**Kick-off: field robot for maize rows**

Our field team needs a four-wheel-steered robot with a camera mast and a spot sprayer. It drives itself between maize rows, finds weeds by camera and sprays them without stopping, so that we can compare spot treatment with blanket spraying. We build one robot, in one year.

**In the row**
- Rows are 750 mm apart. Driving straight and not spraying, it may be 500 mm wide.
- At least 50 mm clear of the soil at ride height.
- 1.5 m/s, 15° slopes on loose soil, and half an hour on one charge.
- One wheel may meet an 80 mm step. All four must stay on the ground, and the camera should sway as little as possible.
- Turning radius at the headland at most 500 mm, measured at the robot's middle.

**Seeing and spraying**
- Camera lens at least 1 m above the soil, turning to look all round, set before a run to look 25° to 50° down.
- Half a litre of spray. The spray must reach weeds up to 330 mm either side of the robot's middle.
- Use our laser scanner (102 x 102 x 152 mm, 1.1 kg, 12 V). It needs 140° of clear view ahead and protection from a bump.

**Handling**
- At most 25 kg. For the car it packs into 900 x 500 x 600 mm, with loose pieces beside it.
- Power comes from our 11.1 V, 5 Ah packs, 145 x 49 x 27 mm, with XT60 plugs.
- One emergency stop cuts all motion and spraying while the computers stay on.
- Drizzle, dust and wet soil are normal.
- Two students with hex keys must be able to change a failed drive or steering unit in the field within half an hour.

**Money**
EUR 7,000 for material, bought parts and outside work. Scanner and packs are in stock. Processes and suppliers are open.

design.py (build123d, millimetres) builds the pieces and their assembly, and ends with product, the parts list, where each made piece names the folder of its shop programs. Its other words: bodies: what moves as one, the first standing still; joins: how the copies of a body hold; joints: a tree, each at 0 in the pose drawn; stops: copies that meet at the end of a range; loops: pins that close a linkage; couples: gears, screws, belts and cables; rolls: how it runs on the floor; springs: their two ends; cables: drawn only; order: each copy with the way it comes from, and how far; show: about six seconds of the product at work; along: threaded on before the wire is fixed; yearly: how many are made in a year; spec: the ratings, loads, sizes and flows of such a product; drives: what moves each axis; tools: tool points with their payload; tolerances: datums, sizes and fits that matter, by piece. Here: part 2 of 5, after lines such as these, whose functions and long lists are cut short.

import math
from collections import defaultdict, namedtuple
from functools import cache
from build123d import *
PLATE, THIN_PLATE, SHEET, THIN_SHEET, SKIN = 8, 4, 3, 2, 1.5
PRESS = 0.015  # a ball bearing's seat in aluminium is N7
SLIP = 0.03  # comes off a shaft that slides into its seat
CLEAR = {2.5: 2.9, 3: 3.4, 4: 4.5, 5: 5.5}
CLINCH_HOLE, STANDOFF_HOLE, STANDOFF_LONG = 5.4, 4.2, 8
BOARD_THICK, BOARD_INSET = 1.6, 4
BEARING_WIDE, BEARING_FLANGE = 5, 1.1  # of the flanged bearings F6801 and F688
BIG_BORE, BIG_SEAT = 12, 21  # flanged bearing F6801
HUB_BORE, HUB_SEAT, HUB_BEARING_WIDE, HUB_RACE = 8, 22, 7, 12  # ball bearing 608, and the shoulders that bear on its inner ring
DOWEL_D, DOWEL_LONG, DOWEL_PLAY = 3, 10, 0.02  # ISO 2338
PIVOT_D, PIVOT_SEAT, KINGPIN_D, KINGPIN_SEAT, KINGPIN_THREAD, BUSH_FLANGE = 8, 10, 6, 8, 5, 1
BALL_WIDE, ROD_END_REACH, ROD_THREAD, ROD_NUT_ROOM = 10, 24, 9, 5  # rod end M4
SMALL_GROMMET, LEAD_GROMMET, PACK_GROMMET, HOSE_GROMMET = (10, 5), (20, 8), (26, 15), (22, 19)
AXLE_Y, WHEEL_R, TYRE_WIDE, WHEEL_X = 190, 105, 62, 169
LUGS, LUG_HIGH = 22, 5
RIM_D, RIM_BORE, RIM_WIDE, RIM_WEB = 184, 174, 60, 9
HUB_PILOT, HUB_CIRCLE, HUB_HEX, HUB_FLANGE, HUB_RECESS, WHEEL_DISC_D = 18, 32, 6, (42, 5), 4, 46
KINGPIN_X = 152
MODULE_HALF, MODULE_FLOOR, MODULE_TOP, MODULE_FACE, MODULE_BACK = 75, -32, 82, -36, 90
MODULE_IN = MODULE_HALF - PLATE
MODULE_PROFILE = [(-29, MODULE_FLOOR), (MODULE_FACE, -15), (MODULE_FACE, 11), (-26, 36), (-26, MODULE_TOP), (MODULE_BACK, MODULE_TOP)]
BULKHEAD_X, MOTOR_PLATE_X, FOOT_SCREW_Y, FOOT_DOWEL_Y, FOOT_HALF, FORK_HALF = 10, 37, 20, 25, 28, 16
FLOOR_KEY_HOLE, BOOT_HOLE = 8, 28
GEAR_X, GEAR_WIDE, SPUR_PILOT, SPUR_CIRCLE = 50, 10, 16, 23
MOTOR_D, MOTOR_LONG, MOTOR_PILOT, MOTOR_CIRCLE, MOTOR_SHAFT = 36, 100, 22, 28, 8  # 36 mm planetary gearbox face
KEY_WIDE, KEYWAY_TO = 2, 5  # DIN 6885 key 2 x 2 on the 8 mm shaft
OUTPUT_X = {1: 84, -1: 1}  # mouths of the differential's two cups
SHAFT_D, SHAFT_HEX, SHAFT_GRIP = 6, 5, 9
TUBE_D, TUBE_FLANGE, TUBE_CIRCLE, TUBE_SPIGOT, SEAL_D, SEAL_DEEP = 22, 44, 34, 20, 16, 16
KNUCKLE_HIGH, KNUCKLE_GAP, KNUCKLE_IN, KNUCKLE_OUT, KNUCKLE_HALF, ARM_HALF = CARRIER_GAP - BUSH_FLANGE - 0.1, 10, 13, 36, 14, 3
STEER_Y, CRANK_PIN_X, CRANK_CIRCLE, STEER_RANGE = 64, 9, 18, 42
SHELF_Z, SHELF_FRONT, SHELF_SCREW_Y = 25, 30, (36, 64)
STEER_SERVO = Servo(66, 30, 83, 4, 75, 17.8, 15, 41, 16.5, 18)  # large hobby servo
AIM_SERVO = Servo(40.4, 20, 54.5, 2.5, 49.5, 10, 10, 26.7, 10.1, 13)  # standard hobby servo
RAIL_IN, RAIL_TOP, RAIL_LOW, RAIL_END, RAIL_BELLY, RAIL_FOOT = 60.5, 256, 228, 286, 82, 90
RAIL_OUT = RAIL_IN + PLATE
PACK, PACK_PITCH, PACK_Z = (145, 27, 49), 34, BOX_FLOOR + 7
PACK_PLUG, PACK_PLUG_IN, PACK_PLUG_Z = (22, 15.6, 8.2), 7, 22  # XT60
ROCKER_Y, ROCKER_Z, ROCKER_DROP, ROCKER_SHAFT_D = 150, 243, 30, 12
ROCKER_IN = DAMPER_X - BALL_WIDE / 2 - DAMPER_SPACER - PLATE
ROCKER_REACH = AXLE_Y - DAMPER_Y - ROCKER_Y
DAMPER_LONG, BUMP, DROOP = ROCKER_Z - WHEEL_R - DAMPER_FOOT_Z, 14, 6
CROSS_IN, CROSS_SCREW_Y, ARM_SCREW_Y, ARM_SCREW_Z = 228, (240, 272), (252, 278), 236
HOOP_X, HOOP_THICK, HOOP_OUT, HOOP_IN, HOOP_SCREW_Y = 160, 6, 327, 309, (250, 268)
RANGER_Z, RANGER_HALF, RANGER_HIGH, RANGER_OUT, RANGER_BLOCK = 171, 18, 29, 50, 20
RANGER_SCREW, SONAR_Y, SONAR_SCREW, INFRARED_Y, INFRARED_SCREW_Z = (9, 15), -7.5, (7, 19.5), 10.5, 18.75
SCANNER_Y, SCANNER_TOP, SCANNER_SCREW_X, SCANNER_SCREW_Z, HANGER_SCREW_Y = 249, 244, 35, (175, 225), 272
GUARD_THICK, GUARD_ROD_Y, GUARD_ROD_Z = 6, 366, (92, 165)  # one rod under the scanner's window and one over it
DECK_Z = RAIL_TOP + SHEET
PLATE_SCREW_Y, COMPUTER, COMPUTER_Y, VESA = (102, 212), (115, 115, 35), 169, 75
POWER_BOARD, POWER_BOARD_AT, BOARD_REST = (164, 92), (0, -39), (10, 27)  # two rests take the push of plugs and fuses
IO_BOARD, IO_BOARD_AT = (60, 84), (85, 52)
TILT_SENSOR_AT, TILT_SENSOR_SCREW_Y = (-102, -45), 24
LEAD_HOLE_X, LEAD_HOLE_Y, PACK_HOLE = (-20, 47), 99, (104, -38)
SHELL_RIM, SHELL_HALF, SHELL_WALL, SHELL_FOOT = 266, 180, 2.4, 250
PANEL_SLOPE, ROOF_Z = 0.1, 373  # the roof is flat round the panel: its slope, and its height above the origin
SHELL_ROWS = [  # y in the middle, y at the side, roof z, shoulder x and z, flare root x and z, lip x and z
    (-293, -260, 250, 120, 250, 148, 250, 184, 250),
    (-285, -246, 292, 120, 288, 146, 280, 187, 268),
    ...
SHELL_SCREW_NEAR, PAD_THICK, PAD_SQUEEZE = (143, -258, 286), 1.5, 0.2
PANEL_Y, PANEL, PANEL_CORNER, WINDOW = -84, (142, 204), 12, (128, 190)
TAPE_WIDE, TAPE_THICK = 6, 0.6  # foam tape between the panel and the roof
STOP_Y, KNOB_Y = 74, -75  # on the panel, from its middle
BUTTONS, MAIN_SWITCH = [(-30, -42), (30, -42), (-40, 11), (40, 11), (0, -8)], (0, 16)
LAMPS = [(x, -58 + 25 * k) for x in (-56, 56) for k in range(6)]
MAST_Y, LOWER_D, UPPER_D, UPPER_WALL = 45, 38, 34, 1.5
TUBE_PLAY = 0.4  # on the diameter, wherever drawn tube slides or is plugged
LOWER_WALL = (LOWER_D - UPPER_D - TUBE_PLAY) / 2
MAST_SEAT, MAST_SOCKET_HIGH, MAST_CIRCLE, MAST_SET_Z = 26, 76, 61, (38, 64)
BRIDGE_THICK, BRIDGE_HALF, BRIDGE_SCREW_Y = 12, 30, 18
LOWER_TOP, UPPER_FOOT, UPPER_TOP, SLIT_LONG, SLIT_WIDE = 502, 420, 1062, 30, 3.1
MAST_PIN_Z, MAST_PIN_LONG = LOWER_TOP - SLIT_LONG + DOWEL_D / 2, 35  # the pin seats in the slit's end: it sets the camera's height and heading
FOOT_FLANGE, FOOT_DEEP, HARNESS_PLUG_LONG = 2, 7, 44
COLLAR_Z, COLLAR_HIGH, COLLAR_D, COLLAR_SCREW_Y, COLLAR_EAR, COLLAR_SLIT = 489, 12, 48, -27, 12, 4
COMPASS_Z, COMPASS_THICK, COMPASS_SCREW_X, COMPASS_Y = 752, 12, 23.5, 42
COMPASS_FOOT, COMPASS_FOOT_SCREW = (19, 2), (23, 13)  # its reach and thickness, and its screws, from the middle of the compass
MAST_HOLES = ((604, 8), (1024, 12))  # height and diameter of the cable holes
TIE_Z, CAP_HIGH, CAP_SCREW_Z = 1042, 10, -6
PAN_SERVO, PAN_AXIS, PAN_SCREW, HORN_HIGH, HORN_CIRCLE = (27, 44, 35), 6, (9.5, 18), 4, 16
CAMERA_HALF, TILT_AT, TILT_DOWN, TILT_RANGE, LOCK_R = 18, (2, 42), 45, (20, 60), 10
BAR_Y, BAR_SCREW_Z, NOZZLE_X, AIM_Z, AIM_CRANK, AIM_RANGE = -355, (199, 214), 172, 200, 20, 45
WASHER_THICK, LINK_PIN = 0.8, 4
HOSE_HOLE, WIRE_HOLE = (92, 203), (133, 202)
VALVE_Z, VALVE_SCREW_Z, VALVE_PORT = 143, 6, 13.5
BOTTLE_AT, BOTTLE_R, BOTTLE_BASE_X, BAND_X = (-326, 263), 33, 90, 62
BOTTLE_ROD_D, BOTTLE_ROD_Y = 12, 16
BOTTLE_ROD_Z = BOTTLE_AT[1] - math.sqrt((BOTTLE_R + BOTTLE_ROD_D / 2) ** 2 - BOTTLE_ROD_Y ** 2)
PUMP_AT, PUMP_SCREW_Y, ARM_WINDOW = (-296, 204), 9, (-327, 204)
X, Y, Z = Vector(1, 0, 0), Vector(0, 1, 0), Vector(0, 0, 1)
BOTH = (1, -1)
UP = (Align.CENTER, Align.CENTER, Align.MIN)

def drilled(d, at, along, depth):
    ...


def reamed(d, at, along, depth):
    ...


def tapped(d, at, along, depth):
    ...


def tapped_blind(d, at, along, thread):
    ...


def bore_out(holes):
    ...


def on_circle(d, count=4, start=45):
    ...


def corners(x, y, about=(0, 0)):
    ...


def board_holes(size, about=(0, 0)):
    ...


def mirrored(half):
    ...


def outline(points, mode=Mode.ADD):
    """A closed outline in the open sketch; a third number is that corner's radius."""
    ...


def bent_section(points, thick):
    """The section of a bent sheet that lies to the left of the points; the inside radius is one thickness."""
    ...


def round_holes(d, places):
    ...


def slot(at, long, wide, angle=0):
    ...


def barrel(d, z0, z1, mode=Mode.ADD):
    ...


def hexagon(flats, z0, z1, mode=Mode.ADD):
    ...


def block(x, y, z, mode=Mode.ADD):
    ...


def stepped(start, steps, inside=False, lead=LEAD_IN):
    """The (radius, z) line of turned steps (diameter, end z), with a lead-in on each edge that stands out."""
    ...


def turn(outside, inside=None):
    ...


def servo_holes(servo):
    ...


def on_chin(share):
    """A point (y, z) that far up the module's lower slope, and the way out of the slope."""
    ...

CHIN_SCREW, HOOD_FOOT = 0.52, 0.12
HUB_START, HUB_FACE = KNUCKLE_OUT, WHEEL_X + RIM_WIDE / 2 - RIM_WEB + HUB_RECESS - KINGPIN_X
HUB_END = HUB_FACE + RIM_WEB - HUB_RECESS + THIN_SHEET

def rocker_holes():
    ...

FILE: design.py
def belt_round(circles, mode=Mode.ADD):
    """The outline of a band drawn round circles (x, y, radius), which are given anticlockwise."""
    normals = []
    for (x0, y0, r0), (x1, y1, r1) in zip(circles, circles[1:] + circles[:1]):
        normals.append(math.atan2(y1 - y0, x1 - x0) - math.acos((r0 - r1) / math.hypot(x1 - x0, y1 - y0)))
    on = lambda c, a: Vector(c[0] + c[2] * math.cos(a), c[1] + c[2] * math.sin(a))
    edges = []
    for k, c in enumerate(circles):
        a, b = normals[k - 1], normals[k]
        edges += [Edge.make_three_point_arc(on(c, a), on(c, a + (b - a) % math.tau / 2), on(c, b)), Edge.make_line(on(c, b), on(circles[(k + 1) % len(circles)], b))]
    add(Face(Wire(edges)), mode=mode)


@cache
def make_rocker():
    with BuildPart() as rocker:
        with BuildSketch(Plane.YZ) as side:
            belt_round([(0, 0, 11), (-ROCKER_REACH, 0, 7)])
            belt_round([(0, 0, 11), (0, -ROCKER_DROP, 7)])
            fillet(side.vertices().sort_by_distance((-10, -10, 0))[0], 8)
        extrude(amount=PLATE)
        bore_out(rocker_holes())
    return rocker.part


ROCKER_SHAFT_HALF = ROCKER_IN - BUSH_FLANGE - 0.1
ROCKER_SHAFT_OUTSIDE = stepped(-ROCKER_SHAFT_HALF, [(ROCKER_SHAFT_D - SLIP, -RAIL_IN), (16, RAIL_IN), (ROCKER_SHAFT_D - SLIP, ROCKER_SHAFT_HALF)])


def rocker_shaft_holes():
    return [tapped_blind(6, (0, 0, s * ROCKER_SHAFT_HALF), -Z * s, 13) for s in BOTH]


@cache
def make_rocker_shaft():
    with BuildPart() as shaft:
        turn(ROCKER_SHAFT_OUTSIDE)
        bore_out(rocker_shaft_holes())
    return shaft.part


@cache
def make_cross_plate():
    with BuildPart() as plate:
        with BuildSketch(Plane.XY.offset(RAIL_TOP)):
            outline(mirrored([(100, -RAIL_END, 100), (HOOP_X + 10, 8 - RAIL_END, 4), (HOOP_X + 10, -CROSS_IN, 4)]))
            round_holes(CLEAR[4], [(s * x, -y) for s in BOTH for x, y in (*((RAIL_IN + PLATE / 2, y) for y in CROSS_SCREW_Y), (SCANNER_SCREW_X, HANGER_SCREW_Y))])
            round_holes(CLEAR[3], [(s * x, y) for s in BOTH for x, y in (*((HOOP_X + HOOP_THICK / 2, -y) for y in HOOP_SCREW_Y), post_screw())])
            for s in BOTH:
                slot((s * 100, -256), 44, 24)
            slot((0, -244), 60, 16)
        extrude(amount=THIN_PLATE)
    return plate.part


def hoop_holes():
    return [*(drilled(CLEAR[3], (0, RANGER_SCREW[0] - HOOP_OUT, RANGER_Z + s * RANGER_SCREW[1]), X, HOOP_THICK) for s in BOTH),
            *(tapped_blind(3, (HOOP_THICK / 2, -y, RAIL_TOP), -Z, 7) for y in HOOP_SCREW_Y)]


@cache
def make_hoop():
    with BuildPart() as hoop:
        with BuildSketch(Plane.YZ):
            outline([(-HOOP_OUT, 120, 4), (-HOOP_IN, 120, 4), (-HOOP_IN, RAIL_TOP - 14, 46), (-242, RAIL_TOP - 14, 10), (-242, RAIL_TOP), (-HOOP_OUT, RAIL_TOP, 54)])
        extrude(amount=HOOP_THICK)
        bore_out(hoop_holes())
    return hoop.part


@cache
def make_ranger_guard():
    with BuildPart() as guard:
        with BuildSketch(Plane.XZ):
            bent_section([(RANGER_OUT, RANGER_HIGH), (0, RANGER_HIGH), (0, -RANGER_HIGH), (RANGER_OUT, -RANGER_HIGH)], THIN_SHEET)
        extrude(amount=RANGER_HALF, both=True)
        fillet(guard.edges().filter_by(Axis.Z).group_by(Axis.X)[-1], RANGER_HALF - 1)
        bore_out([drilled(CLEAR[3], (0, RANGER_SCREW[0], s * RANGER_SCREW[1]), X, THIN_SHEET) for s in BOTH])
    return guard.part


def ranger_screws():
    return [*((SONAR_Y + s * SONAR_SCREW[0], s * SONAR_SCREW[1]) for s in BOTH), *((INFRARED_Y, s * INFRARED_SCREW_Z) for s in BOTH)]


@cache
def make_ranger_block():
    face, high = THIN_SHEET + RANGER_BLOCK, RANGER_HIGH - 2 * THIN_SHEET - 0.5
    with BuildPart() as holder:
        block((THIN_SHEET, face), (-RANGER_HALF, RANGER_HALF), (-high, high))
        fillet(holder.edges().filter_by(Axis.X), 1.5)
        block((THIN_SHEET + 3, face), (-RANGER_HALF + 3, RANGER_HALF), (-9, 9), Mode.SUBTRACT)  # way for the leads
        bore_out([*(drilled(2.3, (THIN_SHEET, RANGER_SCREW[0], s * RANGER_SCREW[1]), X, 10) for s in BOTH), *(drilled(1.7, (face, y, z), -X, 7) for y, z in ranger_screws())])
    return holder.part


@cache
def make_scanner_bracket():
    with BuildPart() as bracket:
        with BuildSketch(Plane.YZ):
            bent_section([(SCANNER_Y, SCANNER_SCREW_Z[0] - 12), (SCANNER_Y, RAIL_TOP - SHEET), (RAIL_END, RAIL_TOP - SHEET)], SHEET)
        extrude(amount=SCANNER_SCREW_X + 14, both=True)
        bore_out([*(drilled(CLEAR[5], (s * SCANNER_SCREW_X, SCANNER_Y, z), -Y, SHEET) for s in BOTH for z in SCANNER_SCREW_Z),
                  *(drilled(CLINCH_HOLE, (s * SCANNER_SCREW_X, HANGER_SCREW_Y, RAIL_TOP), -Z, SHEET) for s in BOTH),
                  drilled(36, (0, SCANNER_Y, sum(SCANNER_SCREW_Z) / 2), -Y, SHEET)])
    return bracket.part


@cache
def make_scanner_guard():
    """Its back crosses the scan plane only where the tyre already does."""
    back, nose, (low, high), top = ARM_SCREW_Y[0] - 9, GUARD_ROD_Y + 9, GUARD_ROD_Z, ARM_SCREW_Z + 10
    with BuildPart() as guard:
        with BuildSketch(Plane.YZ):
            outline([(back, top, 4), (back, low - 9, 12), (nose, low - 9, 8), (nose, low + 9, 8), (back + 24, low + 9, 12), (back + 24, top - 30, 8),
                     (back + 44, top - 30, 10), (nose - 20, high - 9, 8), (nose, high - 9, 6), (nose, high + 6, 8), (back + 50, top, 20)])
            round_holes(CLEAR[4], [*((y, ARM_SCREW_Z) for y in ARM_SCREW_Y), *((GUARD_ROD_Y, z) for z in GUARD_ROD_Z)])
        extrude(amount=GUARD_THICK)
    return guard.part


def lead_holes(sense):
    """Where the power and the bus lead of the rear (-1) or front (1) module pass the electronics plate."""
    return [(-sense * x, sense * LEAD_HOLE_Y) for x in LEAD_HOLE_X]


def standoff_places():
    return [*board_holes(POWER_BOARD, POWER_BOARD_AT), *(p for s in BOTH for p in board_holes(IO_BOARD, (s * IO_BOARD_AT[0], IO_BOARD_AT[1])))]


@cache
def make_electronics_plate():
    with BuildPart() as plate:
        with BuildSketch(Plane.XY.offset(RAIL_TOP)):
            outline(mirrored([(76, 1 - CROSS_IN, 4), (76, -108, 6), (122, -100, 6), (122, 100, 6), (76, 108, 6), (76, CROSS_IN - 1, 4)]))
            round_holes(CLEAR[4], [*(p for y in PLATE_SCREW_Y for p in corners(RAIL_IN + PLATE / 2, y)), *((x, MAST_Y + y) for x, y in on_circle(MAST_CIRCLE))])
            round_holes(CLEAR[3], [*(p for s in BOTH for p in corners(VESA / 2, VESA / 2, (0, s * COMPUTER_Y))), *((TILT_SENSOR_AT[0], TILT_SENSOR_AT[1] + s * TILT_SENSOR_SCREW_Y) for s in BOTH)])
            round_holes(STANDOFF_HOLE, standoff_places())
            round_holes(60, [(0, s * COMPUTER_Y) for s in BOTH])
            round_holes(LEAD_GROMMET[0], [p for s in BOTH for p in lead_holes(s)])
            round_holes(PACK_GROMMET[0], [PACK_HOLE])
            round_holes(8, [(0, MAST_Y)])  # drains the rain that enters the mast
        extrude(amount=SHEET)
    return plate.part


# ================================================================ shell
def shell_section(y, y_side, roof, shoulder_x, shoulder_z, root_x, root_z, lip_x, lip_z):
    full = min((roof - SHELL_FOOT) / 80, 1)
    half = [(30, roof), (60, roof), (88, roof), (shoulder_x - 14, shoulder_z + (roof - shoulder_z) * 0.4), (shoulder_x + 3, shoulder_z - 6 * full),
            (root_x - 3, root_z + 9 * full), (root_x + 3, root_z), (lip_x - 4, lip_z + full), (lip_x + 2, lip_z - 7 * full), (lip_x + 7, SHELL_FOOT - 10)]
    on_slope = abs(roof - ROOF_Z - PANEL_SLOPE * y) < 1e-6
    points = []
    for k, (x, z) in enumerate(half):
        sweep = (y_side - y) * (x / SHELL_HALF) ** 2
        points.append(Vector(x, y + sweep, z + PANEL_SLOPE * sweep * (on_slope and k < 3)))
    return [Vector(-p.X, p.Y, p.Z) for p in points[::-1]] + points


def blended(points):
    """The line with its corners rounded off."""
    for _ in range(2):
        cuts = [a + (b - a) * t for a, b in zip(points, points[1:]) for t in (0.25, 0.75)]
        points = [points[0], *cuts[1:-1], points[-1]]
    return points


@cache
def shell_net():
    """Sections of the outer skin: each a list of (point, outward normal)."""
    lines = [blended(list(line)) for line in zip(*(blended(shell_section(*row)) for row in SHELL_ROWS))]
    sections = list(zip(*lines))
    tangent = lambda line, k: line[min(k + 1, len(line) - 1)] - line[max(k - 1, 0)]
    return [[(p, tangent(section, i).cross(tangent(lines[i], j)).normalized()) for i, p in enumerate(section)] for j, section in enumerate(sections)]


@cache
def shell_body(depth):
    """All that lies under the skin, taken that far in."""
    wires = [Wire(Edge.make_spline([p - n * depth for p, n in section], parameters=list(range(len(section))))) for section in shell_net()]
    return Solid.extrude(Shell.make_loft(wires).faces()[0], (0, 0, -200))


@cache
def shell_screw():
    """Point and normal of the rear right fastener on the skin."""
    return min((spot for section in shell_net() for spot in section), key=lambda spot: (spot[0] - Vector(SHELL_SCREW_NEAR)).length)


def shell_screws():
    p, n = shell_screw()
    return [(Vector(i * p.X, j * p.Y, p.Z), Vector(i * n.X, j * n.Y, n.Z)) for i in BOTH for j in BOTH]


def shell_holes():
    return [drilled(4.5, p + n * 2, -n, SHELL_WALL + 4) for p, n in shell_screws()]


@cache
def shell_openings():
    with BuildSketch() as openings:
        with Locations((0, PANEL_Y)):
            RectangleRounded(*WINDOW, 10)
        with Locations((0, MAST_Y)):
            Circle(LOWER_D / 2 + 1)
    return openings.sketch


@cache
def make_shell():
    with BuildPart() as shell:
        add(shell_body(0))
        block((-SHELL_HALF, SHELL_HALF), (-400, 400), (SHELL_RIM, 400), Mode.INTERSECT)
        add(shell_body(SHELL_WALL), mode=Mode.SUBTRACT)
        extrude(shell_openings(), amount=400, mode=Mode.SUBTRACT)
        bore_out(shell_holes())
    return shell.part


POST_SCREW_BACK = 10


def post_seat():
    """The middle of the post's slanted face, and the level way in which it looks."""
    p, n = shell_screw()
    return p - n * (SHELL_WALL + PAD_THICK - PAD_SQUEEZE), Vector(n.X, n.Y, 0).normalized()


def post_screw():
    seat, out = post_seat()
    return tuple(seat - out * POST_SCREW_BACK)[:2]


@cache
def make_shell_post():
    high, rise = post_seat()[0].Z - RAIL_TOP - THIN_PLATE, shell_screw()[1].Z
    run = math.sqrt(1 - rise ** 2)
    with BuildPart() as post:
        with BuildSketch(Plane.XZ):
            outline([(-16, 0), (4.5 * rise, 0), (4.5 * rise, high - 4.5 * run), (-4.5 * rise, high + 4.5 * run), (-16, high - 4, 3)])
        extrude(amount=4.5, both=True)
        bore_out([drilled(4, (0, 0, high), (-run, 0, -rise), 8), drilled(2.3, (-POST_SCREW_BACK, 0, 0), Z, 10)])
    return post.part


@cache
def make_panel():
    with BuildPart() as panel:
        with BuildSketch():
            RectangleRounded(*PANEL, PANEL_CORNER)
            round_holes(16.2, [(0, STOP_Y)])
            round_holes(7.2, [(0, KNOB_Y)])
            round_holes(12.2, [*BUTTONS, MAIN_SWITCH])
            round_holes(5, LAMPS)
        extrude(amount=-THIN_SHEET)
    return panel.part


# ================================================================ mast
def mast_bridge_holes():
    return [*(tapped(4, (x, y, BRIDGE_THICK), -Z, BRIDGE_THICK) for x, y in on_circle(MAST_CIRCLE)),
            *(tapped_blind(4, (s * RAIL_IN, t * BRIDGE_SCREW_Y, BRIDGE_THICK / 2), -X * s, 9) for s in BOTH for t in BOTH)]


@cache
def make_mast_bridge():
    with BuildPart() as bridge:
        with BuildSketch():
            Rectangle(2 * RAIL_IN, 2 * BRIDGE_HALF)
            slot((0, 0), 90, 24)
        extrude(amount=BRIDGE_THICK)
        bore_out(mast_bridge_holes())
    return bridge.part


MAST_SOCKET_OUTSIDE = stepped(0, [(72, 6), (50, MAST_SOCKET_HIGH)])
MAST_SOCKET_INSIDE = stepped(0, [(32, MAST_SEAT), (LOWER_D + TUBE_PLAY, MAST_SOCKET_HIGH)], True)
MAST_EXIT_Z, MAST_EXIT_D = 16, 18  # the harness plug passes it


def mast_socket_holes():
    return [*(drilled(CLEAR[4], (x, y, 0), Z, 6) for x, y in on_circle(MAST_CIRCLE)), *(tapped(5, (0, -25, z), Y, 8) for z in MAST_SET_Z), drilled(MAST_EXIT_D, (0, 25, MAST_EXIT_Z), -Y, 14)]


@cache
def make_mast_socket():
    with BuildPart() as socket:
        turn(MAST_SOCKET_OUTSIDE, MAST_SOCKET_INSIDE)
        bore_out(mast_socket_holes())
    return socket.part


# The roof collar is set just under the panel's front edge: it takes a blow on the stop button and carries the mast's rain seal.
ROOF_COLLAR_D, ROOF_COLLAR_HIGH, SEAL_SEAT, ROOF_SEAL_D, ROOF_SET_Z = 72, 17, 13.5, 50, 5
ROOF_COLLAR_Z = round(ROOF_Z + PANEL_SLOPE * (MAST_Y - ROOF_COLLAR_D / 2) - SHELL_WALL - TAPE_THICK - THIN_SHEET - 0.2 - ROOF_COLLAR_HIGH, 1)
ROOF_COLLAR_OUTSIDE = stepped(0, [(50, 2 * ROOF_SET_Z), (ROOF_COLLAR_D, ROOF_COLLAR_HIGH)])
ROOF_COLLAR_INSIDE = stepped(0, [(LOWER_D + TUBE_PLAY, SEAL_SEAT), (ROOF_SEAL_D + 1, ROOF_COLLAR_HIGH)], True)


def roof_collar_holes():
    return [tapped(5, (0, -25, ROOF_SET_Z), Y, 8)]


@cache
def make_roof_collar():
    with BuildPart() as collar:
        turn(ROOF_COLLAR_OUTSIDE, ROOF_COLLAR_INSIDE)
        bore_out(roof_collar_holes())
    return collar.part


LOWER_FOOT = DECK_Z + MAST_SEAT


@cache
def make_lower_mast():
    with BuildPart() as tube:
        barrel(LOWER_D, LOWER_FOOT, LOWER_TOP)
        barrel(LOWER_D - 2 * LOWER_WALL, LOWER_FOOT, LOWER_TOP, Mode.SUBTRACT)
        with BuildSketch(Plane.XZ):  # the slit that lets the collar close it
            with Locations((0, LOWER_TOP)):
                SlotOverall(2 * SLIT_LONG, SLIT_WIDE, rotation=90)
        extrude(amount=-LOWER_D, mode=Mode.SUBTRACT)
    return tube.part


def upper_mast_holes():
    return [*(drilled(d, (0, -UPPER_D / 2, z), Y, 5) for z, d in MAST_HOLES), reamed(DOWEL_D - PRESS, (0, -UPPER_D / 2, MAST_PIN_Z), Y, UPPER_D),
            *(drilled(CLEAR[3], (s * UPPER_D / 2, 0, UPPER_TOP + CAP_SCREW_Z), -X * s, 4) for s in BOTH)]


@cache
def make_upper_mast():
    with BuildPart() as tube:
        barrel(UPPER_D, UPPER_FOOT, UPPER_TOP)
        barrel(UPPER_D - 2 * UPPER_WALL, UPPER_FOOT, UPPER_TOP, Mode.SUBTRACT)
        bore_out(upper_mast_holes())
    return tube.part


@cache
def collar_outline():
    with BuildSketch() as plan:
        Circle(COLLAR_D / 2)
        outline(mirrored([(COLLAR_EAR, COLLAR_SCREW_Y - 6, 2), (COLLAR_EAR, 0)]))
        fillet([v for v in plan.vertices() if abs(abs(v.X) - COLLAR_EAR) < 1e-3 and v.Y > COLLAR_SCREW_Y], 3.2)
    return plan.sketch


def mast_collar_holes():
    ear = COLLAR_EAR - COLLAR_SLIT / 2
    return [drilled(CLEAR[4], (COLLAR_EAR, COLLAR_SCREW_Y, COLLAR_HIGH / 2), -X, ear), tapped(4, (-COLLAR_EAR, COLLAR_SCREW_Y, COLLAR_HIGH / 2), X, ear)]


@cache
def make_mast_collar():
    with BuildPart() as collar:
        extrude(collar_outline(), amount=COLLAR_HIGH)
        barrel(LOWER_D, 0, COLLAR_HIGH, Mode.SUBTRACT)
        block((-COLLAR_SLIT / 2, COLLAR_SLIT / 2), (-COLLAR_D, 0), (0, COLLAR_HIGH), Mode.SUBTRACT)
        bore_out(mast_collar_holes())
    return collar.part


COMPASS_HALF, COMPASS_CLAMP = COMPASS_SCREW_X + 5.5, 24


def compass_shelf_holes():
    return [*(tapped_blind(4, (s * COMPASS_SCREW_X, 0.5, COMPASS_THICK / 2), Y, 13) for s in BOTH), *(tapped_blind(3, (x, COMPASS_Y + y, COMPASS_THICK), -Z, 8) for x, y in mirrored([COMPASS_FOOT_SCREW]))]


@cache
def make_compass_shelf():
    with BuildPart() as shelf:
        with BuildSketch():
            outline(mirrored([(COMPASS_HALF, 0.5), (COMPASS_HALF, COMPASS_Y + COMPASS_FOOT[0], 3)]))
            round_holes(UPPER_D, [(0, 0)])
            round_holes(10, [(0, COMPASS_Y)])
        extrude(amount=COMPASS_THICK)
        bore_out(compass_shelf_holes())
    return shelf.part


def compass_clamp_holes():
    return [drilled(CLEAR[4], (s * COMPASS_SCREW_X, -COMPASS_CLAMP, COMPASS_THICK / 2), Y, COMPASS_CLAMP - 0.5) for s in BOTH]


@cache
def make_compass_clamp():
    with BuildPart() as clamp:
        with BuildSketch():
            outline(mirrored([(COMPASS_HALF, -COMPASS_CLAMP, 1), (COMPASS_HALF, -0.5)]))
            round_holes(UPPER_D, [(0, 0)])
        extrude(amount=COMPASS_THICK)
        bore_out(compass_clamp_holes())
    return clamp.part


CAP_PLUG = UPPER_D - 2 * UPPER_WALL - TUBE_PLAY
MAST_CAP_OUTSIDE = stepped(-12, [(CAP_PLUG, 0), (UPPER_D, CAP_HIGH - 3), (47, CAP_HIGH)], lead=0.4)
MAST_CAP_INSIDE = stepped(-12, [(18, CAP_HIGH)], True, 0.4)


def mast_cap_holes():
    return [*(drilled(CLEAR[2.5], (x, y, CAP_HIGH), -Z, 3) for x, y in corners(*PAN_SCREW)), *(tapped(3, (s * CAP_PLUG / 2, 0, CAP_SCREW_Z), -X * s, 8) for s in BOTH)]


@cache
def make_mast_cap():
    with BuildPart() as cap:
        turn(MAST_CAP_OUTSIDE, MAST_CAP_INSIDE)
        bore_out(mast_cap_holes())
    return cap.part


MAST_FOOT_OUTSIDE = stepped(-FOOT_FLANGE, [(UPPER_D - TUBE_PLAY, 0), (CAP_PLUG, FOOT_DEEP)], lead=0.4)


def mast_foot_holes():
    """The harness socket's M16 x 1.5, and a drain."""
    return [tapped(16, (0, 0, -FOOT_FLANGE), Z, FOOT_FLANGE + FOOT_DEEP), drilled(3, (0, 12, -FOOT_FLANGE), Z, FOOT_FLANGE + FOOT_DEEP)]


@cache
def make_mast_foot():
    with BuildPart() as foot:
        turn(MAST_FOOT_OUTSIDE)
        bore_out(mast_foot_holes())
    return foot.part


def lock_spot(down):
    """Where the camera's lock screw lies when it looks that far down: under the pivot, square to the camera's axis."""
    return TILT_AT[0] - LOCK_R * math.cos(math.radians(down - 90)), TILT_AT[1] + LOCK_R * math.sin(math.radians(down - 90))


@cache
def make_camera_bracket():
    back, inner = -22, CAMERA_HALF - 2 * SKIN
    with BuildPart() as bracket:
        with BuildSketch(Plane.XZ):
            bent_section([(-CAMERA_HALF - SKIN, 60), (-CAMERA_HALF - SKIN, 0), (CAMERA_HALF + SKIN, 0), (CAMERA_HALF + SKIN, 60)], SKIN)
        extrude(amount=30, both=True)
        with BuildSketch(Plane.YZ):
            outline([(back + 6, 0), (14, 0), (14, 12, 10), (TILT_AT[0] + 7, TILT_AT[1] + 7, 6), (back + 9, TILT_AT[1] + 7, 10), (back + 6, 12, 10)])
            round_holes(3.1, [TILT_AT])
            SlotArc(Edge.make_three_point_arc(*(lock_spot(a) for a in (TILT_RANGE[0], TILT_DOWN, TILT_RANGE[1]))), 3.1, mode=Mode.SUBTRACT)
            round_holes(10, [(0, 17)])
        extrude(amount=30, both=True, mode=Mode.INTERSECT)
        with BuildSketch(Plane.YZ):
            bent_section([(back, 36), (back, 0), (back + 8, 0)], SKIN)
        extrude(amount=inner, both=True)
        bore_out([drilled(16, (0, back, 24), Y, SKIN), *(drilled(CLEAR[2.5], (x, y, 0), Z, SKIN) for x, y in on_circle(HORN_CIRCLE))])
        with BuildSketch(Plane.XZ.offset(-back)):
            with Locations((0, 10)):
                RectangleRounded(20, 6, 2)
        extrude(amount=-SKIN, mode=Mode.SUBTRACT)
    return bracket.part


# ================================================================ sprayer
def spray_bar_holes():
    return [tapped(3, (s * NOZZLE_X, BAR_Y, AIM_Z), -Y, SHEET) for s in BOTH]

@cache
def make_spray_bar():
    with BuildPart() as bar:
        with BuildSketch(Plane.XZ.offset(-BAR_Y)):
            outline(mirrored([(42, 180, 12), (56, 187, 20), (130, 188, 60), (NOZZLE_X + 11, 191, 8), (NOZZLE_X + 11, 209, 8), (76, 221, 14), (63, 239, 10)]))
            with Locations((0, 222)):
                RectangleRounded(104, 16, 4.5, mode=Mode.SUBTRACT)
            with Locations((AIM_SERVO.long / 2 - AIM_SERVO.axis, AIM_Z)):  # standard servo window
                RectangleRounded(AIM_SERVO.long + 0.5, AIM_SERVO.wide + 0.5, 0.8, mode=Mode.SUBTRACT)
            round_holes(CLEAR[4], [*((-x, AIM_Z + z) for x, z in servo_holes(AIM_SERVO)), *((s * (RAIL_OUT + PLATE / 2), z) for s in BOTH for z in BAR_SCREW_Z)])
            for s in BOTH:
                belt_round([(s * HOSE_HOLE[0], HOSE_HOLE[1], 10), (s * (HOSE_HOLE[0] + 15), HOSE_HOLE[1] - 3, 4)], Mode.SUBTRACT)
                round_holes(SMALL_GROMMET[0], [(s * WIRE_HOLE[0], WIRE_HOLE[1])])
        extrude(amount=SHEET)
        bore_out(spray_bar_holes())
    return bar.part


def spray_arm_holes():
    across = [*((-y, ARM_SCREW_Z) for y in ARM_SCREW_Y), *((BOTTLE_AT[0] + s * BOTTLE_ROD_Y, BOTTLE_ROD_Z) for s in BOTH)]
    return [*(drilled(CLEAR[4], (0, y, z), X, PLATE) for y, z in across), *(drilled(CLEAR[3], (0, PUMP_AT[0] + s * PUMP_SCREW_Y, PUMP_AT[1]), X, PLATE) for s in BOTH),
            *(tapped_blind(4, (PLATE / 2, BAR_Y, z), Y, 10) for z in BAR_SCREW_Z)]


@cache
def make_spray_arm():
    with BuildPart() as arm:
        with BuildSketch(Plane.YZ):
            outline([(BAR_Y, 190), (-338, 186, 10), (-282, 186, 10), (-262, RAIL_LOW - 2, 10), (-243, RAIL_LOW - 2, 4), (-243, 246, 4), (-310, 246), (-340, 236), (BAR_Y, 236, 3)])
            round_holes(2 * BOTTLE_R + 1, [BOTTLE_AT])
            round_holes(HOSE_GROMMET[0], [ARM_WINDOW])
        extrude(amount=PLATE)
        bore_out(spray_arm_holes())
    return arm.part


BOTTLE_ROD_OUTSIDE = stepped(-RAIL_OUT, [(BOTTLE_ROD_D, RAIL_OUT)])


def bottle_rod_holes():
    return [tapped_blind(4, (0, 0, s * RAIL_OUT), -Z * s, 10) for s in BOTH]


@cache
def make_bottle_rod():
    with BuildPart() as rod:
        turn(BOTTLE_ROD_OUTSIDE)
        bore_out(bottle_rod_holes())
    return rod.part


def nozzle_arm_holes():
    return [reamed(LINK_PIN, (0, 0, 0), -Y, SHEET), tapped(3, (0, 0, -AIM_CRANK), -Y, SHEET)]


@cache
def make_nozzle_arm():
    foot = VALVE_Z - AIM_Z - 24
    with BuildPart() as arm:
        with BuildSketch(Plane.XZ):
            outline(mirrored([(10, foot, 3), (10, foot + 44, 20), (7, 7, 6.5)]))
            round_holes(CLEAR[3], [(0, VALVE_Z - AIM_Z + s * VALVE_SCREW_Z) for s in BOTH])
        extrude(amount=SHEET)
        bore_out(nozzle_arm_holes())
    return arm.part


def nozzle_link_holes():
    return [*(reamed(LINK_PIN, (s * NOZZLE_X, 0, 0), -Y, SHEET) for s in BOTH), tapped(3, (0, 0, 0), -Y, SHEET)]


@cache
def make_nozzle_link():
    with BuildPart() as link:
        with BuildSketch(Plane.XZ):
            outline(mirrored([(62, -6, 20), (74, -4.5, 20), (NOZZLE_X + 5.5, -4.5, 4), (NOZZLE_X + 5.5, 4.5, 4), (74, 4.5, 20), (62, 3.5, 20)]))
        extrude(amount=SHEET)
        bore_out(nozzle_link_holes())
    return link.part


# ================================================================ bought parts
CAP_HEAD = {2.5: (4.5, 2), 3: (5.5, 2.5), 4: (7, 3), 5: (8.5, 4), 6: (10, 5)}  # ISO 4762: head diameter, key
BUTTON_HEAD = {3: (5.7, 1.65, 2), 4: (7.6, 2.2, 2.5)}  # ISO 7380: head diameter, height, key
SHOULDER_HEAD = {4: (7, 3, 2, 3, 3), 6: (10, 4.5, 3, KINGPIN_THREAD, 6), 8: (13, 5.5, 4, 6, 11)}  # head diameter, height, key, thread, its length
NUT = {4: (7, 3.2, 5), 5: (8, 4.7, 6.2), 10: (16, 8.4, 11.4)}  # across flats, hexagon's height, height with a nylon ring


@cache
def make_cap_screw(d, long):
    head, key = CAP_HEAD[d]
    with BuildPart() as screw:
        turn([(d / 2 - 0.3, -long), (d / 2, 0.3 - long), (d / 2, 0), (head / 2, 0), (head / 2, 0.9 * d), (head / 2 - 0.1 * d, d)])
        hexagon(key, 0.45 * d, d, Mode.SUBTRACT)
    return screw.part


@cache
def make_button_screw(d, long):
    head, high, key = BUTTON_HEAD[d]
    with BuildPart() as screw:
        turn([(d / 2 - 0.3, -long), (d / 2, 0.3 - long), (d / 2, 0), (head / 2, 0), (head / 2, 0.15 * high), (0.44 * head, 0.5 * high), (0.24 * head, high)])
        hexagon(key, 0.35 * high, high, Mode.SUBTRACT)
    return screw.part


@cache
def make_tapping_screw(d, long):
    with BuildPart() as screw:
        turn([(0.1 * d, -long), (d / 2, 0.8 * d - long), (d / 2, 0), (0.95 * d, 0), (0.95 * d, 0.48 * d), (0.62 * d, 0.83 * d)])
        for a, b in ((0.5, 0.1), (0.1, 0.5)):
            block((-a * d, a * d), (-b * d, b * d), (0.4 * d, d), Mode.SUBTRACT)
    return screw.part


@cache
def make_set_screw(d, long):
    with BuildPart() as screw:
        turn([(0.38 * d, -long), (d / 2, 0.12 * d - long), (d / 2, 0)])
        hexagon(d / 2, -d / 2, 0, Mode.SUBTRACT)
    return screw.part


@cache
def make_shoulder_screw(d, long):
    """The shoulder's end bears on z = 0."""
    head, high, key, thread, reach = SHOULDER_HEAD[d]
    with BuildPart() as screw:
        turn(stepped(-reach, [(thread, 0), (d - 0.05, long), (head, long + high)], lead=0.2))
        hexagon(key, long + 0.4 * high, long + high, Mode.SUBTRACT)
    return screw.part


@cache
def make_thumb_screw():
    with BuildPart() as screw:
        turn(stepped(-8, [(4, 0), (8, 6), (16, 9.5)], lead=0.3))
    return screw.part


@cache
def make_nut(d, locking=False):
    flats, high, locked = NUT[d]
    whole = locked if locking else high
    with BuildPart() as nut:
        hexagon(flats, 0, high)
        barrel(0.93 * flats, 0, whole)
        barrel(d, 0, whole, Mode.SUBTRACT)
    return nut.part


@cache
def make_ring(bore, outside, high, low=0):
    with BuildPart() as ring:
        barrel(outside, low, low + high)
        barrel(bore, low, low + high, Mode.SUBTRACT)
    return ring.part


@cache
def make_panel_nut(d, flats, high):
    with BuildPart() as nut:
        hexagon(flats, 0, high)
        barrel(d, 0, high, Mode.SUBTRACT)
    return nut.part


@cache
def make_clinch_nut():
    with BuildPart() as nut:
        turn([(CLINCH_HOLE / 2, -0.9), (CLINCH_HOLE / 2, 0), (3.95, 0), (3.95, 2)], [(2, -0.9), (2, 2)])
    return nut.part


@cache
def make_flanged(bore, seat, flange, long, thick=BUSH_FLANGE):
    """A bush or a bearing's outer ring: the flange's underside lies on z = 0, the body below."""
    end = thick - long
    with BuildPart() as ring:
        turn([(seat / 2 - 0.3, end), (seat / 2, end + 0.3), (seat / 2, 0), (flange / 2, 0), (flange / 2, thick)], [(bore / 2, end), (bore / 2, thick)])
    return ring.part


@cache
def make_bearing_ring(bore, outside, wide):
    """Its outer face lies on z = 0."""
    with BuildPart() as ring:
        turn(stepped(-wide, [(outside, 0)], lead=0.3), [(bore / 2, -wide), (bore / 2, 0)])
    return ring.part


@cache
def make_dowel(long):
    with BuildPart() as dowel:
        turn(stepped(0, [(DOWEL_D, long)], lead=0.3))
    return dowel.part


@cache
def make_track_rod_boot():
    """Its foot snaps into the side plate, which lies under z = 0; its neck grips the rod and travels with it, from 19 to 54 out. The tapered folds nest."""
    r, wall = BOOT_HOLE / 2, 1.3
    folds = [(r - 0.8 * k - 3.2 * (k % 2), 5 + 3.4 * k) for k in range(9)]
    with BuildPart() as boot:
        turn([(r + 1.5, -PLATE - 2), (r + 2, -PLATE), (r, -PLATE), (r, 0), (r + 2, 0), (r + 2, 2), (r - 1, 2), *folds, (4.2, 35), (4.2, 39)],
             [(r - 2, -PLATE - 2), (r - 2, 2), *((x - wall, z) for x, z in folds), (2.8, 34.5), (2.8, 39)])
    return boot.part


@cache
def make_floor_plug():
    with BuildPart() as plug:
        turn(stepped(-SHEET - 1.5, [(FLOOR_KEY_HOLE + 2, -SHEET), (FLOOR_KEY_HOLE, 0), (FLOOR_KEY_HOLE + 4, 1.5)], lead=0.4))
    return plug.part


@cache
def make_hood_seal():
    """As the hood's edge squeezes it, from 3 to 2."""
    foot, out = on_chin(HOOD_FOOT)
    edge = foot + out * SKIN
    with BuildPart() as seal:
        with BuildSketch(Plane.YZ):
            outline([(MODULE_FACE + 1, MODULE_FLOOR), MODULE_PROFILE[0], (foot.Y, foot.Z), (edge.Y, edge.Z), (edge.Y - 1.5, MODULE_FLOOR + 3), (MODULE_FACE + 1, MODULE_FLOOR + 3)])
        extrude(amount=MODULE_HALF, both=True)
    return seal.part


@cache
def make_shaft_seal():
    with BuildPart() as seal:
        turn([(SEAL_D / 2 + 0.1, 0), (SEAL_D / 2 + 0.1, 5)], [(6.5, 0), (6.5, 3.5), (SHAFT_D / 2 + 0.8, 3.5), (SHAFT_D / 2 + 0.8, 1), (SHAFT_D / 2 - 0.1, 1), (SHAFT_D / 2 - 0.1, 1.6), (SHAFT_D / 2 + 0.4, 5)])
    return seal.part


@cache
def make_tyre():
    half, crown = TYRE_WIDE / 2, WHEEL_R - LUG_HIGH
    with BuildPart() as tyre:
        for side in BOTH:
            ways = [X.rotate(Axis.Z, 360 * (k + 0.25 - side / 4) / LUGS) for k in range(LUGS)]
            for way in ways:
                with BuildSketch(Plane(way * (crown - 4), x_dir=Z.cross(way), z_dir=way)):
                    outline([(y, side * z) for y, z in ((-9, -3), (-1, -3), (19, half), (8, half), (-9, 5))][::side])
            extrude(amount=LUG_HIGH + 6)
        with BuildSketch(Plane.XZ):
            outline([(crown - 3, -half + 0.5), (WHEEL_R - 2.5, -half + 0.5), (WHEEL_R, -half + 9), (WHEEL_R, half - 9), (WHEEL_R - 2.5, half - 0.5), (crown - 3, half - 0.5)])
        revolve(axis=Axis.Z, mode=Mode.INTERSECT)
        turn([(crown - 2, -half), (crown, -half + 5), (crown, half - 5), (crown - 2, half)], [(RIM_D / 2 + 0.05, -half), (RIM_D / 2 + 0.05, half)])
    return tyre.part


MOTOR_TERMINAL_Z = -84


@cache
def make_gear_motor():
    with BuildPart() as motor:
        turn(stepped(-MOTOR_LONG, [(30, -88), (MOTOR_D - 0.4, -33), (MOTOR_D, 0), (MOTOR_PILOT - 0.05, 2.5)]))
        barrel(MOTOR_SHAFT + 0.1, -12, 3, Mode.SUBTRACT)
        bore_out([drilled(3, (x, y, 0), -Z, 7) for x, y in on_circle(MOTOR_CIRCLE)])
    return motor.part


@cache
def make_gear_motor_shaft():
    with BuildPart() as shaft:
        turn(stepped(-11.9, [(MOTOR_SHAFT - 0.02, 28)]))
        block((0, KEYWAY_TO - 0.2), (0.01 - KEY_WIDE / 2, KEY_WIDE / 2 - 0.01), (8, 22))  # its key
    return shaft.part


DIFF_LEFT, DIFF_RIGHT = BULKHEAD_X + PLATE + BEARING_FLANGE, MODULE_IN - BEARING_FLANGE


@cache
def make_differential():
    with BuildPart() as case:
        turn(stepped(DIFF_LEFT - BEARING_WIDE, [(BIG_BORE, DIFF_LEFT), (14.5, DIFF_LEFT + 3), (30, GEAR_X), (SPUR_PILOT - SLIP, GEAR_X + GEAR_WIDE), (14.5, DIFF_RIGHT), (BIG_BORE, DIFF_RIGHT + BEARING_WIDE)], lead=0.3))
        for z in (DIFF_LEFT - BEARING_WIDE, DIFF_RIGHT + BEARING_WIDE):
            barrel(8.1, z - 12.1, z + 12.1, Mode.SUBTRACT)
        bore_out([drilled(3, (x, y, GEAR_X), -Z, 8) for x, y in on_circle(SPUR_CIRCLE)])
    return case.part


@cache
def make_differential_output():
    with BuildPart() as cup:
        turn(stepped(-25, [(8, -12.8), (10, 0)], lead=0.3))
        hexagon(SHAFT_HEX + 0.05, -SHAFT_GRIP - 1, 0, Mode.SUBTRACT)
    return cup.part


def yoke(way, pin):
    """A fork of the universal joint: its root lies that way along z, and its pins along pin."""
    barrel(14, 12 * way, -3 * way)
    with BuildSketch(Plane((0, 0, 0), x_dir=Z * way, z_dir=pin)) as side:
        with Locations((10, 0)):
            Rectangle(4, 16)
        SlotCenterPoint((4, 0), (0, 0), 6)
        Circle(1.53, mode=Mode.SUBTRACT)
    extrude(side.sketch, amount=8, both=True, mode=Mode.INTERSECT)
    with Locations(Plane((0, 0, 0), x_dir=Z, z_dir=pin).location):
        Box(16, 16, 9, mode=Mode.SUBTRACT)


@cache
def make_drive_shaft(side):
    long = KINGPIN_X - side * OUTPUT_X[side] + SHAFT_GRIP
    with BuildPart() as shaft:
        yoke(-1, X)
        barrel(SHAFT_D, -12, SHAFT_GRIP + 2 - long)
        hexagon(SHAFT_HEX, -long, SHAFT_GRIP + 2 - long)
    return shaft.part


@cache
def make_joint_cross():
    with BuildPart() as cross:
        Cylinder(1.5, 12.6, rotation=(90, 0, 0))
        Cylinder(1.5, 12.6, rotation=(0, 90, 0))
        Box(8.8, 8.8, 5)
    return cross.part


@cache
def make_stub_axle():
    with BuildPart() as stub:
        yoke(1, Y)
        barrel(HUB_RACE, 12, KNUCKLE_IN)
        barrel(HUB_BORE - 0.01, 12, HUB_START - 0.3)
        hexagon(HUB_HEX - 0.04, HUB_START - 0.3, HUB_END - 1)
        barrel(5, HUB_END - 1, HUB_END + 8)
    return stub.part


@cache
def make_servo(servo):
    """The origin lies on its output's axis, level with the underside of its ears."""
    with BuildPart() as case:
        block((servo.axis - servo.long, servo.axis), (-servo.wide / 2, servo.wide / 2), (-servo.down, servo.up))
        fillet(case.edges().filter_by(Axis.Z), 1.2)
        with BuildSketch():
            with Locations((servo.axis - servo.long / 2, 0)):
                RectangleRounded(servo.ears, servo.wide - 2.6, 1.5)
            round_holes(4.4, servo_holes(servo))
        extrude(amount=servo.ear_thick)
        barrel(servo.collar, servo.up, servo.up + 1.6)
        barrel(6.2, servo.up - 3, servo.up + 2, Mode.SUBTRACT)
    return case.part


DISC_TOP = SHELF_Z + ARM_HALF - THIN_PLATE


@cache
def make_steering_disc():
    with BuildPart() as disc:
        turn(stepped(STEER_SERVO.up - 2.9, [(6.1, STEER_SERVO.up + 2.5), (13, DISC_TOP - 5), (26, DISC_TOP)], lead=0.3))
        bore_out([drilled(3, (x, y, DISC_TOP), -Z, 5) for x, y in on_circle(CRANK_CIRCLE)])
    return disc.part


ARM_Y = BAR_Y - SHEET - WASHER_THICK
LINK_Y = ARM_Y - SHEET - WASHER_THICK
HORN_Y = LINK_Y - SHEET - WASHER_THICK
AIM_SERVO_Y = BAR_Y + AIM_SERVO.ear_thick


@cache
def make_aim_horn():
    with BuildPart() as horn:
        with BuildSketch(Plane.XY.offset(AIM_SERVO_Y - HORN_Y)):
            belt_round([(0, 0, 5.5), (0, AIM_CRANK, 4.5)])
            round_holes(LINK_PIN, [(0, AIM_CRANK)])
        extrude(amount=SHEET)
        turn(stepped(AIM_SERVO.up - 2.9, [(6.1, AIM_SERVO.up + 2), (10, AIM_SERVO_Y - HORN_Y + 1), (5.5, AIM_SERVO_Y - HORN_Y + SHEET + 1.6)], lead=0.3))
    return horn.part


@cache
def make_potentiometer():
    """The shoulder of its M7 bush lies on z = 0."""
    with BuildPart() as pot:
        turn(stepped(-9, [(16.5, 0), (7, 6.5)], lead=0.2))
        block((-14, -7), (-6, 6), (-3, -1.5))
        barrel(6.06, -4, 7, Mode.SUBTRACT)
    return pot.part


@cache
def make_potentiometer_shaft(long):
    with BuildPart() as shaft:
        turn(stepped(-3.9, [(6, long)], lead=0.3))
        block((-4, 4), (1.5, 4), (8, long), Mode.SUBTRACT)
    return shaft.part


def ball_eye():
    """The eye of an M4 rod end: its bore runs along y, its shank goes down."""
    Cylinder(7, 5.2, rotation=(90, 0, 0))
    barrel(5, -5, -9)


@cache
def make_rod_end():
    with BuildPart() as end:
        ball_eye()
        turn([(3.8, 4 - ROD_END_REACH), (3.8, -12), (2.5, -8)])
        hexagon(8, -ROD_END_REACH, 4 - ROD_END_REACH)
        barrel(4, -ROD_END_REACH, ROD_THREAD + 2 - ROD_END_REACH, Mode.SUBTRACT)
        Sphere(4.78, mode=Mode.SUBTRACT)
    return end.part


@cache
def make_pivot_ball():
    with BuildPart() as ball:
        Sphere(4.75)
        barrel(5.6, -BALL_WIDE / 2, BALL_WIDE / 2)
        barrel(4.1, -BALL_WIDE, BALL_WIDE, Mode.SUBTRACT)
    return ball.part


SPRING_TOP, SPRING_FOOT, PISTON_TOP, PISTON_THICK = -24, 20 - DAMPER_LONG, -38, 4  # under the damper's upper eye


@cache
def make_damper_body():
    with BuildPart() as body:
        ball_eye()
        turn(stepped(-58, [(15.5, SPRING_TOP), (21, SPRING_TOP + 4), (15.5, -14), (9, -11), (5, -8)]))
        Sphere(4.78, mode=Mode.SUBTRACT)
        barrel(13, PISTON_TOP + BUMP, PISTON_TOP - PISTON_THICK - DROOP, Mode.SUBTRACT)
        barrel(3.56, -60, PISTON_TOP, Mode.SUBTRACT)
    return body.part


@cache
def make_damper_plunger():
    """Built from the lower eye, with the rod along -z."""
    with BuildPart() as plunger:
        ball_eye()
        turn(stepped(-DAMPER_LONG - PISTON_TOP, [(12.94, PISTON_THICK - DAMPER_LONG - PISTON_TOP), (3.5, -24), (15.8, -DAMPER_LONG - SPRING_FOOT), (21, -18), (7, -12), (5, -8)], lead=0.2))
        Sphere(4.78, mode=Mode.SUBTRACT)
    return plunger.part


@cache
def make_panel_socket(coupling, thread):
    with BuildPart() as socket:
        turn(stepped(-SOCKET_DEEP, [(coupling - 3, -PLATE), (thread, 0), (coupling, 11)], lead=0.3))
        hexagon(thread + 2, 0, 3)
        block((-1, 1), (coupling / 2 - 1, coupling), (5, 11), Mode.SUBTRACT)  # key
    return socket.part


SOCKET_DEEP, PLUG_REACH, PLUG_AXIS = 11, 20, 13


def coupling_nut(coupling):
    barrel(coupling, 4, 11, Mode.SUBTRACT)
    block((-0.9, 0.9), (coupling / 2 - 0.9, coupling / 2 + 0.5), (5.2, 11))  # key


@cache
def make_angled_plug(coupling):
    with BuildPart() as plug:
        turn(stepped(4, [(coupling + 3, 18)]))
        with Locations(Plane((0, 0, PLUG_AXIS), z_dir=Y).location):
            Cone(0.4 * coupling, 0.3 * coupling, PLUG_REACH, align=UP)
        coupling_nut(coupling)
    return plug.part


@cache
def make_harness_plug():
    with BuildPart() as plug:
        turn(stepped(4, [(15, 18), (13, 34), (8, HARNESS_PLUG_LONG)]))
        coupling_nut(12)
    return plug.part


def rounded_box(long, wide, high, radius):
    with BuildSketch() as plan:
        RectangleRounded(long, wide, radius)
    extrude(plan.sketch, amount=high)


@cache
def make_battery():
    with BuildPart() as pack:
        rounded_box(*PACK, 3)
        fillet(pack.edges().group_by(Axis.Z)[-1], 2)
        with Locations((PACK[0] / 2, 0, PACK_PLUG_Z)):
            Box(2 * PACK_PLUG_IN, *PACK_PLUG[1:], mode=Mode.SUBTRACT)
    return pack.part


@cache
def make_pack_plug():
    with BuildPart() as plug:
        Box(PACK_PLUG[0], PACK_PLUG[1] + 0.04, PACK_PLUG[2] + 0.04, align=(Align.MIN, Align.CENTER, Align.CENTER))
    return plug.part


GROMMET_LIP = 2


@cache
def make_grommet(hole, bore, panel):
    """The panel lies under z = 0."""
    with BuildPart() as grommet:
        turn(stepped(-panel - GROMMET_LIP, [(hole + 2 * GROMMET_LIP, -panel), (hole, 0), (hole + 2 * GROMMET_LIP, GROMMET_LIP)], lead=0.4), stepped(-panel - GROMMET_LIP, [(bore, GROMMET_LIP)], True, 0.4))
    return grommet.part


@cache
def make_lead_tie(d):
    """Drawn tight round a lead; its head can't pass the grommet."""
    with BuildPart() as tie:
        barrel(d + 2, 0, 2.5)
        block((-2.3, 2.3), (d / 2, d / 2 + 4.5), (0, 3.5))
        barrel(d, 0, 3.5, Mode.SUBTRACT)
    return tie.part


@cache
def make_roof_seal():
    """As the roof squeezes it, from 12 to between 7 and 9."""
    with BuildPart() as seal:
        with Locations((0, MAST_Y, ROOF_COLLAR_Z + SEAL_SEAT)):
            Cylinder(ROOF_SEAL_D / 2, 12, align=UP)
            Cylinder(LOWER_D / 2, 12, align=UP, mode=Mode.SUBTRACT)
        add(shell_body(SHELL_WALL), mode=Mode.INTERSECT)
    return seal.part


@cache
def make_panel_tape():
    """It holds and seals the panel, and gives as the plastic roof grows and shrinks on the aluminium."""
    with BuildPart() as tape:
        with BuildSketch():
            RectangleRounded(*PANEL, PANEL_CORNER)
            offset(amount=-TAPE_WIDE, mode=Mode.SUBTRACT)
        extrude(amount=TAPE_THICK)
    return tape.part


@cache
def make_valve_lead_tie():
    """Round the right valve's twin lead, with its tail left on."""
    with BuildPart() as tie:
        add(make_lead_tie(3))
        block((-1.25, 1.25), (3.5, 4.5), (-45, 0))
    return tie.part


@cache
def make_computer():
    with BuildPart() as computer:
        rounded_box(*COMPUTER, 5)
        with Locations((0, 0, COMPUTER[2])):
            with GridLocations(9, 0, 11, 1):
                Box(4, COMPUTER[1], 6, mode=Mode.SUBTRACT)
        bore_out([drilled(3, (x, y, 0), Z, 7) for x, y in corners(VESA / 2, VESA / 2)])
    return computer.part


@cache
def make_tilt_sensor():
    with BuildPart() as sensor:
        rounded_box(32, 60, 20, 3)
        bore_out([drilled(3, (0, s * TILT_SENSOR_SCREW_Y, 0), Z, 7) for s in BOTH])
    return sensor.part


@cache
def make_compass():
    with BuildPart() as compass:
        rounded_box(48, 14, 52, 1.5)
        with BuildSketch():
            outline(mirrored([(COMPASS_HALF, 0, 1), (COMPASS_HALF, COMPASS_FOOT[0], 3)]))
            round_holes(CLEAR[3], mirrored([COMPASS_FOOT_SCREW]))
        extrude(amount=COMPASS_FOOT[1])
    return compass.part


@cache
def make_scanner():
    """It hangs head down; the origin lies in the top edge of its back."""
    with BuildPart() as scanner:
        block((-51, 51), (0, 102), (-92, 0))
        fillet(scanner.edges().filter_by(Axis.Z).group_by(Axis.Y)[-1], 25)
        with Locations((0, 54, -92)):
            Cone(44, 34, 50, rotation=(180, 0, 0), align=UP)
        with Locations((0, 54, -142)):
            Cylinder(39, 10, rotation=(180, 0, 0), align=UP)
        bore_out([drilled(5, (s * SCANNER_SCREW_X, 0, z - SCANNER_TOP), Y, 9) for s in BOTH for z in SCANNER_SCREW_Z])
    return scanner.part


@cache
def make_sonar():
    with BuildPart() as sonar:
        block((0, BOARD_THICK), (-10, 10), (-22, 22))
        for s in BOTH:
            with Locations(Plane((BOARD_THICK, 0, s * 11.5), z_dir=X).location):
                Cylinder(8, 12, align=UP)
        bore_out([*(drilled(13, (BOARD_THICK + 12, 0, s * 11.5), -X, 1) for s in BOTH), *(drilled(2.4, (0, s * SONAR_SCREW[0], s * SONAR_SCREW[1]), X, BOARD_THICK) for s in BOTH)])
    return sonar.part


@cache
def make_infrared():
    with BuildPart() as ranger:
        block((0, BOARD_THICK), (-3.75, 3.75), (-22.25, 22.25))
        block((0, 13.5), (-6.5, 6.5), (-14.75, 14.75))
        bore_out([*(drilled(7, (13.5, 0, s * 9.5), -X, 1) for s in BOTH), *(drilled(2.4, (0, 0, s * INFRARED_SCREW_Z), X, BOARD_THICK) for s in BOTH)])
    return ranger.part


@cache
def make_stop_body():
    with BuildPart() as body:
        turn(stepped(-26, [(14, -10), (16, 0), (20, 5)], lead=0.4))
        barrel(12.1, -4, 5, Mode.SUBTRACT)
    return body.part


@cache
def make_stop_head():
    with BuildPart() as head:
        turn([(6, 0), (6, 9), (10.5, 9), (11.5, 17), (12.5, 17.5), (12.5, 20, 1), (8, 21.5)])
    return head.part


@cache
def make_button_body():
    with BuildPart() as body:
        turn(stepped(-18, [(10, -10), (12, 0), (17, 4.5)]))
        barrel(11.1, 1, 4.5, Mode.SUBTRACT)
        barrel(11, 1, 6.5)
    return body.part


@cache
def make_lamp():
    with BuildPart() as lamp:
        turn([(1, -9), (1, -5), (2.4, -5), (2.4, 0), (3.2, 0), (3, 1.2), (1.5, 1.2), (1.5, 2.2, 1), (0.4, 3)])
    return lamp.part


@cache
def make_knob():
    with BuildPart() as knob:
        turn(stepped(0, [(30, 17)], lead=1))
        with Locations((0, 0, 9)):
            with PolarLocations(16.2, 12):
                Cylinder(2.2, 18, mode=Mode.SUBTRACT)
        barrel(16, 0, 4.5, Mode.SUBTRACT)
        barrel(6, 0, 14, Mode.SUBTRACT)
        block((-4, 4), (1.5, 4), (5.5, 14))
    return knob.part


@cache
def make_pan_servo():
    with BuildPart() as servo:
        rounded_box(*PAN_SERVO, 2)
        with Locations(Plane((0, -PAN_SERVO[1] / 2, 16), z_dir=-Y).location):
            Cylinder(5.5, 1, align=UP)
        bore_out([drilled(8.1, (0, PAN_AXIS, PAN_SERVO[2]), -Z, 6), *(drilled(2.5, (x, y, 0), Z, 7) for x, y in corners(*PAN_SCREW))])
    return servo.part


@cache
def make_pan_horn():
    with BuildPart() as horn:
        turn(stepped(-HORN_HIGH - 5.9, [(8, 0.3 - HORN_HIGH), (22, 0)], lead=0.2))
        bore_out([drilled(2.5, (x, y, 0), -Z, HORN_HIGH) for x, y in on_circle(HORN_CIRCLE)])
    return horn.part


CAMERA_BACK = -17


@cache
def make_camera():
    """It looks along +y; the origin lies on the tilt axis."""
    with BuildPart() as camera:
        with BuildSketch():
            outline([(0, CAMERA_BACK), (14.5, CAMERA_BACK, 1.5), (14.5, CAMERA_BACK + 3), (14, CAMERA_BACK + 3), (14, 15, 2), (8, 15), (8, 24), (6.5, 24), (0, 22.5)])
        revolve(axis=Axis.Y)
        block((-CAMERA_HALF, CAMERA_HALF), (-4.5, 4.5), (-LOCK_R - 3.5, 4.5))
        bore_out([*(drilled(3, (s * CAMERA_HALF, 0, 0), -X * s, 7) for s in BOTH), drilled(3, (CAMERA_HALF, 0, -LOCK_R), -X, 7)])
    return camera.part


@cache
def make_cable_tie():
    with BuildPart() as tie:
        with BuildSketch():
            for grow, mode in ((1, Mode.ADD), (0, Mode.SUBTRACT)):
                belt_round([(0, 0, UPPER_D / 2 + grow), (0, -UPPER_D / 2 - 1.5, 4.5 + grow)], mode)
        extrude(amount=4.5)
    return tie.part


BOTTLE_LONG = 204


@cache
def make_bottle():
    with BuildPart() as bottle:
        line = lambda w: [(BOTTLE_R - w, w, 9 - w), (BOTTLE_R - w, 170, 40 - w), (14 - 2.5 * w, BOTTLE_LONG - 1 - w, 2), (14 - 2.5 * w, BOTTLE_LONG + 14)]
        with BuildSketch(Plane.XZ):
            outline([(0, 0), *line(0), *line(1)[::-1], (0, 1)])
        revolve(axis=Axis.Z)
    return bottle.part


@cache
def make_bottle_cap():
    with BuildPart() as cap:
        turn([(17.5, BOTTLE_LONG + 1), (17.5, BOTTLE_LONG + 17, 2), (6, BOTTLE_LONG + 21), (3, BOTTLE_LONG + 29)], [(14, BOTTLE_LONG + 1), (14, BOTTLE_LONG + 14), (2, BOTTLE_LONG + 14), (2, BOTTLE_LONG + 29)])
        with Locations((0, 0, BOTTLE_LONG + 8)):
            with PolarLocations(17.8, 20):
                Box(1.6, 1.6, 14, mode=Mode.SUBTRACT)
    return cap.part


@cache
def make_rubber_band():
    """As it is stretched round bottle and rods, from 140 to 230, which thins it to 6 x 1.2."""
    rods = [(BOTTLE_AT[0] + s * BOTTLE_ROD_Y, BOTTLE_ROD_Z, BOTTLE_ROD_D / 2) for s in (-1, 1)]
    with BuildPart() as band:
        with BuildSketch(Plane.YZ):
            for grow, mode in ((1.2, Mode.ADD), (-0.05, Mode.SUBTRACT)):
                belt_round([(y, z, r + grow) for y, z, r in (*rods, (*BOTTLE_AT, BOTTLE_R))], mode)
        extrude(amount=3, both=True)
    return band.part


PUMP_INLET, PUMP_TEE, PUMP_PORT_Z, PUMP_BARB = (-28, 5), (-34, -5), 20, 11
